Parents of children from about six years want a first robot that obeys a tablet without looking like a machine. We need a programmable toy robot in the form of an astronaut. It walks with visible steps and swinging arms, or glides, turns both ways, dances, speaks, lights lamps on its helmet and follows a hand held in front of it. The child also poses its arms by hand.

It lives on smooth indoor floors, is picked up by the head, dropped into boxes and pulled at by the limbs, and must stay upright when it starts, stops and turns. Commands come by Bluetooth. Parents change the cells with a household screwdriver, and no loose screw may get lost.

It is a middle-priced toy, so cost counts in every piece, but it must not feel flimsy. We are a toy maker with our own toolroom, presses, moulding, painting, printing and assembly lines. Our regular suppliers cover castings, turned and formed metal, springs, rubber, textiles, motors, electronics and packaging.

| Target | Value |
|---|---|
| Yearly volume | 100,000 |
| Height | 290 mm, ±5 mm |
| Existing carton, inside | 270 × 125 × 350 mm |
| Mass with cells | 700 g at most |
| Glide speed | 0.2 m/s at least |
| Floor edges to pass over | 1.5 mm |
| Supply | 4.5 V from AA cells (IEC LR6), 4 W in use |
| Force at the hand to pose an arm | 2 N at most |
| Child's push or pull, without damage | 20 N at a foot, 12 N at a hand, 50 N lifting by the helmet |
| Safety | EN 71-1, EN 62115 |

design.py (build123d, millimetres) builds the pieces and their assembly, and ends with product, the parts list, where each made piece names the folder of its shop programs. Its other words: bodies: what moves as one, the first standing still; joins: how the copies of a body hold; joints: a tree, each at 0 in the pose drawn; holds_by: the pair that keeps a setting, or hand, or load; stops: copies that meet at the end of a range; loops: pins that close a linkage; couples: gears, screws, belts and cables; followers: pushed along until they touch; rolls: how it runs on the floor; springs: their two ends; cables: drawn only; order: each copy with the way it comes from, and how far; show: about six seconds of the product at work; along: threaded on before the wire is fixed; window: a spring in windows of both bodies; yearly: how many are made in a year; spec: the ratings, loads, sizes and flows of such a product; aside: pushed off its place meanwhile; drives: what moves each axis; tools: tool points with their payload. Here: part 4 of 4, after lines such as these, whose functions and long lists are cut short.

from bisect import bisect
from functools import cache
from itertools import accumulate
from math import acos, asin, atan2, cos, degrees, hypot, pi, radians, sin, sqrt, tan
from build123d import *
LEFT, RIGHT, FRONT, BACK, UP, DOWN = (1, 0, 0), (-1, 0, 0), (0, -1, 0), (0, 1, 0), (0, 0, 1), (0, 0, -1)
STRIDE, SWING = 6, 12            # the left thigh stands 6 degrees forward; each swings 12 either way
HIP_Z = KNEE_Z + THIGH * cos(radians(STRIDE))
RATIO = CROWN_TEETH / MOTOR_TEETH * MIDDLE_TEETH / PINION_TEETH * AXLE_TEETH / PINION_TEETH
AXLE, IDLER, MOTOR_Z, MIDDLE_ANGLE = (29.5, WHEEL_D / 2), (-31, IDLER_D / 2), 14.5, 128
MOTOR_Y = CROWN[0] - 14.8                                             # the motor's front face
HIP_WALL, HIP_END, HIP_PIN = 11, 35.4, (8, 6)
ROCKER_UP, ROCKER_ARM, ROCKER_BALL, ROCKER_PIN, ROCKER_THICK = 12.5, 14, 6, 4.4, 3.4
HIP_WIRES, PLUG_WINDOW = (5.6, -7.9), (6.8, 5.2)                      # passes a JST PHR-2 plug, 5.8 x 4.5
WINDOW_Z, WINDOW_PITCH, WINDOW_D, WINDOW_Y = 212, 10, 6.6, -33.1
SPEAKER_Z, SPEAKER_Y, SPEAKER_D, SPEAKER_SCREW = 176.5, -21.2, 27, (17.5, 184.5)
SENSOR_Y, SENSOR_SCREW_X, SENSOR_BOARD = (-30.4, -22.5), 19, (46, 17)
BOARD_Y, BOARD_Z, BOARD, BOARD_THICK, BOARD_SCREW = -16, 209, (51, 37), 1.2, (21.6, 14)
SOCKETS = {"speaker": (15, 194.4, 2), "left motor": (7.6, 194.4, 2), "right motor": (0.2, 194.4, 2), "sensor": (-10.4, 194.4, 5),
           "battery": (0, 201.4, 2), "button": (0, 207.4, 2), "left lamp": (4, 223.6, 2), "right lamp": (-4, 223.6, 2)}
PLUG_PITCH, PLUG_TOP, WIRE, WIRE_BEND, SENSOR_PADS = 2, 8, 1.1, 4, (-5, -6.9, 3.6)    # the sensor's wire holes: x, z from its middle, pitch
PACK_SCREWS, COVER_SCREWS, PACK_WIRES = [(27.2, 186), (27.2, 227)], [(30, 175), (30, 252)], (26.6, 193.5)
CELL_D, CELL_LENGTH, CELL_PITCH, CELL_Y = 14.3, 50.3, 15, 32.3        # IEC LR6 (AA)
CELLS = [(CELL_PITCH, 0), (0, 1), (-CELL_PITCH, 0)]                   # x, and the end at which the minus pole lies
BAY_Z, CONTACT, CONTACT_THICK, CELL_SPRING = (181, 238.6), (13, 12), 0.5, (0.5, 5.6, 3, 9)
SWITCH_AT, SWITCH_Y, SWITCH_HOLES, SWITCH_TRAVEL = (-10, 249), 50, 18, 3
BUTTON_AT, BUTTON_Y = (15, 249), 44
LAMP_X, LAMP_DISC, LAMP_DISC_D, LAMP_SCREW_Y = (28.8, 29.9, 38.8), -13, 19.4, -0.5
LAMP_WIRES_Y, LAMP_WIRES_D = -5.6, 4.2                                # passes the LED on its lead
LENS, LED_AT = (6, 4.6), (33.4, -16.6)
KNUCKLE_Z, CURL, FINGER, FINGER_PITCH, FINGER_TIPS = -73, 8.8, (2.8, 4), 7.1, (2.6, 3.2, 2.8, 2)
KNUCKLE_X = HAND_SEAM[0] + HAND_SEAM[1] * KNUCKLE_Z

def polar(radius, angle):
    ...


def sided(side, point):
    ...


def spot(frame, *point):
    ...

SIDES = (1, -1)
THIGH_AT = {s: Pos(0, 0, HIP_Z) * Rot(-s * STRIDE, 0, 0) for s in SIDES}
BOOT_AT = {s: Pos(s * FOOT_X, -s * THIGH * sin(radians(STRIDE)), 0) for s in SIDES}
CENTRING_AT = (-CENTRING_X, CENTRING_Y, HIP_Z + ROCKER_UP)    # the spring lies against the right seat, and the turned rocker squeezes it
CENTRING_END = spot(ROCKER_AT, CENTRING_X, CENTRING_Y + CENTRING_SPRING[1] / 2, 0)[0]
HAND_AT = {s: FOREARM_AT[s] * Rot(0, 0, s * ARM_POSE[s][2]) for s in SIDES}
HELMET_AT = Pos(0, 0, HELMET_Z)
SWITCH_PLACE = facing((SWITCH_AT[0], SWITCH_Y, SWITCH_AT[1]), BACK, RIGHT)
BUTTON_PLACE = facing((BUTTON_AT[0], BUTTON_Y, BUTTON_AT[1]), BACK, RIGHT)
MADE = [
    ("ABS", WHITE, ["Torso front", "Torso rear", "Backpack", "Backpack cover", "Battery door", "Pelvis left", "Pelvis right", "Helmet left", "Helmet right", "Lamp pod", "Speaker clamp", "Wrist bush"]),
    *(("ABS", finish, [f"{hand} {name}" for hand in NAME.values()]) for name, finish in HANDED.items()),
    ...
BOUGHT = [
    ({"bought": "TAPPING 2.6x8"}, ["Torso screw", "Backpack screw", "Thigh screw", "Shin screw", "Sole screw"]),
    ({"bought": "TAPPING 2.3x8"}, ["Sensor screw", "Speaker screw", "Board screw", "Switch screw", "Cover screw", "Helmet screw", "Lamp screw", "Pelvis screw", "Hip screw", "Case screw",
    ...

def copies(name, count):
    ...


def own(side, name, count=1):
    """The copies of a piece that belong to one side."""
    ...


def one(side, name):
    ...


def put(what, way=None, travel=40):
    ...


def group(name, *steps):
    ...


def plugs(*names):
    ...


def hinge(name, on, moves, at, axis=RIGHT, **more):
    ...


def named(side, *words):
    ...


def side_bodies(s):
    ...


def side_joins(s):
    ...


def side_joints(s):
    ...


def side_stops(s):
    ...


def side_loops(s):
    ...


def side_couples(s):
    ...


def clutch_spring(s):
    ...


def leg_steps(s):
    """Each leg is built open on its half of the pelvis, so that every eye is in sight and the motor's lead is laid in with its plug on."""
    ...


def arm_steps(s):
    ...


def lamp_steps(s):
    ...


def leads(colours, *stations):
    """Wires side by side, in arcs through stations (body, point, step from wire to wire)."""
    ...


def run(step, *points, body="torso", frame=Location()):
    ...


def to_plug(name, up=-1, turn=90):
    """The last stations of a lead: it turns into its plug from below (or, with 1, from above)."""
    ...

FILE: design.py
ACROSS, POLES = (1.2, 0, 0), ("red", "black")


def motor_leads(s):
    boot, thigh = (dict(body=name, frame=frame[s]) for name, frame in zip(named(s, "boot", "thigh"), (BOOT_AT, THIGH_AT)))
    (y, z), mirror_x = HIP_WIRES, lambda *points: [sided(s, at) for at in points]
    return leads(POLES, *run((5, 0, 0), (0, MOTOR_Y - 22.9, MOTOR_Z + 11.2), **boot), *run((2.4, 0, 0), (0, -21.6, 28.8), **boot),
                 *run(ACROSS, (0, -19.8, 33), (0, -14, 38.6), (0, -9, 52), (0, -3, 68), **boot),
                 *run(ACROSS, *mirror_x((40, -4.4, -62), (39, -8.2, -52), (36, -8, -38), (30, -6, -24), (23, 2.5, -15)), **thigh),
                 *run((0, 0, -s * 1.2), *mirror_x((17, y, z - 0.5), (HIP_WALL + 1, y, z)), **thigh),
                 *run((0, 0, -s * 1.2), *mirror_x((8, y, HIP_Z + z))), *run((0.8, 0, -s * 0.8), *mirror_x((3.6, 3.2, HIP_Z - 6.6))),
                 *run(ACROSS, *mirror_x((1.6, -2.3, HIP_Z - 2.7), (1.6, -6.2, HIP_Z + 3.4), (1.6, -7.6, HIP_Z + 10), (1.8, -8.6, 168)), (s * 2 + 1.4, -7.4, 177)), *run((PLUG_PITCH, 0, 0), (s * 3.6 + 3.8, -3.6, 186.6)), *to_plug(*named(s, "motor")))


def lamp_leads(s):
    (x, y), wires = LED_AT, LAMP_WIRES_Y
    inside = lambda step, *points: run(step, *(sided(s, at) for at in points), frame=HELMET_AT)
    return leads(("white", "blue"), *inside((0, 0, s * 2.5), (x, y + 3.8, 0)), *inside((0, 0, s * 1.2), (x - 0.4, wires - 3, 0), (LAMP_X[1], wires - 0.1, 0), (25, wires, 0)),
                 *inside((0.8, 0, s * 0.8), (16, -3, -6)), *inside(ACROSS, (4.4, 0, -20)), *run((PLUG_PITCH, 0, 0), (s * 4, -2.8, 231.6)), *to_plug(*named(s, "lamp"), 1))

def pack_run(name, lane):
    """From beside the battery bay through the back, and round a loop that lets the back lie open while it is plugged in; lane picks the pair's place in the window."""
    (x, z), (plug_x, plug_z, _), y = PACK_WIRES, SOCKETS[name], BOARD_Y + BOARD_THICK + PLUG_TOP
    z, low = z + lane * 0.7, z - 2.5 + lane * 2
    r = (plug_z - low) / 2
    loop = [(-11 + out, 17, low + r + up) for out, up in (polar(r, angle) for angle in range(270, 89, -45))]
    return [*run(ACROSS, (x, 26, z), (x, 23.5, z)), *run((0.85, -0.85, 0), (x - 1.7, 19.2, z)), *run((0, -1.2, 0), (x - 7, 17.2, z - 0.2), (2, 17, low + 0.3), *loop),
            *run((-0.85, -0.85, 0), (plug_x - 3, 14, plug_z)), *run((-1.2, 0, 0), (plug_x, 6, plug_z)), *run((-PLUG_PITCH, 0, 0), (plug_x, y + 3, plug_z), (plug_x, y - 0.2, plug_z))]


def lead_of(stations, k):
    """One wire of a pair."""
    return [(body, Vector(at) + Vector(step) * (k - 0.5), step) for body, at, step in stations]


# Rails: 4.5 V from three AA cells through the slide switch, a 2 A plug and a 1.5 A resettable fuse on the main board (without the controller's limit, 1.2 A with everything running and 1.85 A with both motors at their limit);
# 3.3 V, 0.35 A from its regulator, behind a step-up converter that holds 3.6 V while the cells give 2.4 V or more.
# Motors: 4.5 V, 0.35 A running, each from one bridge of a DRV8847 that limits it to 0.68 A (1.5 W when stalled), by two 26 AWG leads up shin, thigh and pelvis.
# The controller reads both currents and switches a jammed motor off after 1 s. The slide switch cuts them; there are no brakes or encoders.
# It slows the motors to hold the total to 0.89 A, and keeps the speaker silent during a glide.
# It ramps each start over 0.3 s and each full reversal over 0.6 s, so that the robot stays upright.
# Speaker: 4.5 V, through 10 ohm and a pulsed transistor. Lamps: 4.5 V, 10 mA each, through a resistor each and one low-side transistor, by leads through the neck.
# Gesture sensor: five leads for 3.3 V, ground, two emitters and the receiver. Mode button: two leads to a pulled-up input.
# Dots of hot melt relieve the leads at the gear cases, the sensor board and the hole in the back; they aren't drawn
EYE_Y, TAG_Y = CELL_Y + CONTACT[1] / 2 - 1.8, SWITCH_Y - 8.8
CABLES = [
    *(wire for s in SIDES for wire in motor_leads(s) + lamp_leads(s)),
    *leads(("red",), *run(ACROSS, (CELL_PITCH, EYE_Y, BAY_Z[1] - 0.2), (CELL_PITCH - 1.2, EYE_Y, BAY_Z[1] + 2.6), (8, 36, 242.8), (-2, 34.6, 243.4), (SWITCH_AT[0] + 3.4, TAG_Y - 4.4, 247.4),
                          (SWITCH_AT[0] + 3, TAG_Y, SWITCH_AT[1]))),
    *leads(("red",), *run(ACROSS, (SWITCH_AT[0], TAG_Y, SWITCH_AT[1]), (SWITCH_AT[0], TAG_Y - 5, 247.4), (-5, 30, 242.8), (12, 29, 242.4), (27, 29.6, 242), (32.4, 30.6, 235), (32.4, 31, 218), (32.2, 31, 203),
                          (28.6, 31, 196.6), (26.2, 28.8, 194.6)), *lead_of(pack_run("battery", 1), 0)),
    *leads(("black",), *run(ACROSS, (-CELL_PITCH, EYE_Y, BAY_Z[0] + 0.2), (1.2 - CELL_PITCH, EYE_Y, BAY_Z[0] - 2.6), (-7, 35.6, 176), (8, 33, 177.4), (22, 32, 178.6), (30.6, 32, 181.6), (33.4, 31.6, 188),
                            (30.6, 30.6, 193.4), (27.8, 28.6, 194.2)), *lead_of(pack_run("battery", 1), 1)),
    *leads(("yellow",), *run(ACROSS, (BUTTON_AT[0] - 3.3, BUTTON_Y - 2.6, BUTTON_AT[1]), (8.4, 41.4, 247.8), (7, 42, 243.8), (10.4, 42.4, 241.4), (20, 41, 241.8), (29.6, 38, 241), (33.8, 35, 233), (33.8, 34.6, 218),
                             (33, 34.6, 202), (28.6, 34, 194.4), (26.2, 29.8, 192.8)), *lead_of(pack_run("button", -1), 0)),
    *leads(("yellow",), *run(ACROSS, (BUTTON_AT[0] + 3.3, BUTTON_Y - 2.6, BUTTON_AT[1]), (22.4, 41, 248.2), (29.6, 38, 243.4), (35, 35, 233.6), (35, 34.6, 218),
                             (34.2, 34.6, 201.6), (29.6, 34, 193.6), (27.4, 29.8, 192.6)), *lead_of(pack_run("button", -1), 1)),
    *leads(POLES, *run((3, 0, 0), (4, SPEAKER_Y + 2.3, SPEAKER_Z + 8.6), (5, SPEAKER_Y + 6, SPEAKER_Z + 9)), *run((1.6, 0, 0), (8.4, -10.4, 183.6), (12.6, -5.8, 183.6), (14.8, -3.4, 187)), *to_plug("speaker")),
    *leads(("red", "black", "yellow", "green", "blue"), *run((SENSOR_PADS[2], 0, 0), *((SENSOR_PADS[0], SENSOR_Y[1] + out, WINDOW_Z + SENSOR_PADS[1] - drop) for out, drop in ((BOARD_THICK, 0), (3.8, 2.4)))),
           *run(ACROSS, (-6, -18.2, 195), (-7, -17.2, 189.6)), *run((1.6, 0, 0), (-8.8, -12.6, 186.9)), *to_plug("sensor", turn=180)),
]
PLUGS = [*zip(copies("Plug", 7), copies("Socket", 7)), ("Sensor plug-1", "Sensor socket-1")]
CELL_SPRING_PLATES = ("Bridge contact-1", "Bridge contact-2", "End contact-2")
MOTOR_TORQUE, MOTOR_PEAK, MOTOR_RPM, EFFICIENCY = 0.001, 0.002, 8700, 0.64    # N m running, and at the driver's current limit; rpm at the 4.1 V behind the driver; three plastic stages

product = {
    "name": "Programmable astronaut toy robot",
    "yearly": 100000,
    "pieces": {**{name: {"folder": name.lower().replace(" ", "_"), "material": material, "finish": finish} for material, finish, names in MADE for name in names},
               **{name: dict(part) for part, names in BOUGHT for name in names}},
    "bodies": {"torso": ["Torso front-1"], "rocker": ["Rocker-1"], "switch knob": ["Switch knob-1"], "button": ["Button plunger-1"], **side_bodies(1), **side_bodies(-1)},
    "joins": [*side_joins(1), *side_joins(-1), ["Collar-1", "Torso front-1", "glue"], ["Speaker pad-1", "Speaker-1", "glue"], ["Mode button-1", "Backpack-1", "press"],
              *([window, "Sensor holder-1", "glue"] for window in copies("Sensor window", 3)),
              *([plug_copy, socket_copy, "press"] for plug_copy, socket_copy in PLUGS),    # the plugs have friction locks
              *([socket_copy, "Main board-1", "solder"] for _, socket_copy in PLUGS),
              *([spring, contact, "solder"] for spring, contact in zip(copies("Cell spring", 3), CELL_SPRING_PLATES))],
    "joints": [*side_joints(1), *side_joints(-1), hinge("rocker", "torso", "rocker", (0, 0, HIP_Z + ROCKER_UP), UP),
               {"name": "power", "type": "slide", "on": "torso", "moves": "switch knob", "at": spot(SWITCH_PLACE, 0, 0, 0), "axis": list(LEFT), "range": [0, SWITCH_TRAVEL],
                "holds_by": ["Switch knob-1", "Power switch-1"]},
               {"name": "mode", "type": "slide", "on": "torso", "moves": "button", "at": spot(BUTTON_PLACE, 0, 0, 0), "axis": list(FRONT), "range": [0, 0.3]}],
    "stops": side_stops(1) + side_stops(-1),
    "loops": side_loops(1) + side_loops(-1),
    "couples": side_couples(1) + side_couples(-1),
    "followers": [{"joint": named(s, "clutch")[0], "between": [one(s, "Clutch disc"), one(s, "Crank")], "toward": -1} for s in SIDES],
    "springs": [*map(clutch_spring, SIDES),
                {"copy": "Centring spring-1", "from": ["torso", list(CENTRING_AT)], "to": ["rocker", [CENTRING_END, *CENTRING_AT[1:]]], "window": True}],
    "rolls": {"along": list(FRONT), "wheels": [[*named(s, joint), *own(s, name, 2)] for s in SIDES for joint, name in (("wheels", "Tyre"), ("idlers", "Idler"))]},
    "drives": [{"joint": named(s, "wheels")[0], "by": [one(s, "Motor"), one(s, "Motor shaft")], "rated": round(MOTOR_TORQUE * RATIO * EFFICIENCY, 3),
                "peak": round(MOTOR_PEAK * RATIO * EFFICIENCY, 3), "speed": round(MOTOR_RPM * 6 / RATIO)} for s in SIDES],
    "tools": [{"on": one(s, "fist"), "at": spot(HAND_AT[s], s * KNUCKLE_X, 0, KNUCKLE_Z), "payload_kg": 0} for s in SIDES],
    "cables": CABLES,
    "order": [
        *leg_steps(1), *leg_steps(-1), *arm_steps(1), *arm_steps(-1), *lamp_steps(1), *lamp_steps(-1),
        group("helmet", put("@right helmet half"), put("Visor-1", LEFT), put("@left helmet half", LEFT), put(copies("Helmet screw", 2), LEFT)),
        # The centring spring is squeezed into the rocker's window first, and meets its seats without force.
        group("rocker", put("Rocker-1"), put("Centring spring-1", UP, 10)),
        group("legs", put("@left leg"), put(copies("Hip pin", 2), RIGHT), put("@rocker", RIGHT), put("@right leg", RIGHT), put(copies("Pelvis screw", 2), RIGHT, 60),
              *(put(one(s, "thigh panel"), (s, 0, 0), 20) for s in SIDES)),
        group("board", put("Main board-1"), put([socket_copy for _, socket_copy in PLUGS], BACK, 10)),
        group("sensor", put("Sensor holder-1"), put(copies("Sensor window", 3), BACK, 15)),
        *(group(f"contact {k}", put(contact), put(spring, (0, 0, 1 - 2 * end), 5)) for k, (contact, spring, (_, end)) in enumerate(zip(CELL_SPRING_PLATES, copies("Cell spring", 3), CELLS))),
        group("back", put("Torso rear-1"), put("Backpack-1", BACK), put(copies("Backpack screw", 4), BACK), put("End contact-1", BACK), *(put(f"@contact {k}", BACK) for k in range(3)),
              put(["Power switch-1", "Switch knob-1"], BACK), put(copies("Switch screw", 2), BACK), put(["Mode button-1", "Button plunger-1"], BACK)),
        group("cover", put("Backpack cover-1"), put(copies("Door insert", 2), BACK, 15)),
        group("door", put("Battery door-1"), put(copies("Door screw", 2), BACK, 15), put(copies("Door washer", 2), FRONT, 10)),
        # The chest lies on its face, and all goes in from above; each plug is seated once its lead has arrived.
        put("Torso front-1"), put("Collar-1", FRONT, 20), put("@sensor", BACK), put("Sensor board-1", BACK), put(copies("Sensor screw", 2), BACK),
        put("Speaker-1", BACK), put("Speaker pad-1", BACK), put("Speaker clamp-1", BACK), put(copies("Speaker screw", 2), BACK), put("@board", BACK), put(copies("Board screw", 4), BACK),
        put(["Sensor plug-1", *plugs("speaker")], BACK), put("@helmet", BACK, 60), put(plugs("left lamp", "right lamp"), BACK),
        # The arms lie in their half bearings, drawn out by 3 while the legs come down; pushed home, their cranks enter the rods.
        *(put("@" + named(s, "whole arm")[0], BACK, 60) for s in SIDES),
        {**put("@legs", BACK, 70), "aside": {copy: [3 * s, 0, 0] for s in SIDES for body in named(s, "crank", "clutch", "arm", "forearm", "hand") for copy in side_bodies(s)[body]}},
        put(plugs("left motor", "right motor"), BACK), put(plugs("battery", "button"), BACK), put("@back", BACK, 60), put(copies("Torso screw", 6), BACK, 70),
        put("@cover", BACK, 30), put(copies("Cover screw", 4), BACK, 20), put(copies("Cell", 3), BACK), put("@door", BACK, 25),
    ],
    "show": [
        {"move": {"power": SWITCH_TRAVEL}, "seconds": 0.2},
        {"light": True, "seconds": 0.2},
        {"move": {"left hip": -SWING - STRIDE, "roll": 16}, "seconds": 0.7},
        {"move": {"left hip": SWING - STRIDE, "roll": 38}, "seconds": 0.7},
        {"move": {"left hip": -SWING - STRIDE, "roll": 60}, "seconds": 0.7},
        {"move": {"left hip": -STRIDE, "roll": 160}, "seconds": 1.1},
        {"move": {"right shoulder": 130, "right elbow": 25, "right wrist": -60, "left shoulder": -50, "left elbow": 40, "left wrist": 60}, "seconds": 1.2},
        {"move": {"right shoulder": 0, "right elbow": 0, "right wrist": 0, "left shoulder": 0, "left elbow": 0, "left wrist": 0, "left hip": 0, "roll": 0}, "seconds": 1.4},
    ],
    "spec": {"size": [None, None, 290], "grams": 555, "volts": 4.5, "watts": 4,
             "loads": [{"joint": "left hip", "newtons": 20}, {"joint": "left elbow", "newtons": 12}, {"on": "Helmet left-1", "newtons": 50, "way": list(UP)}]},    # a child's push and pull
}
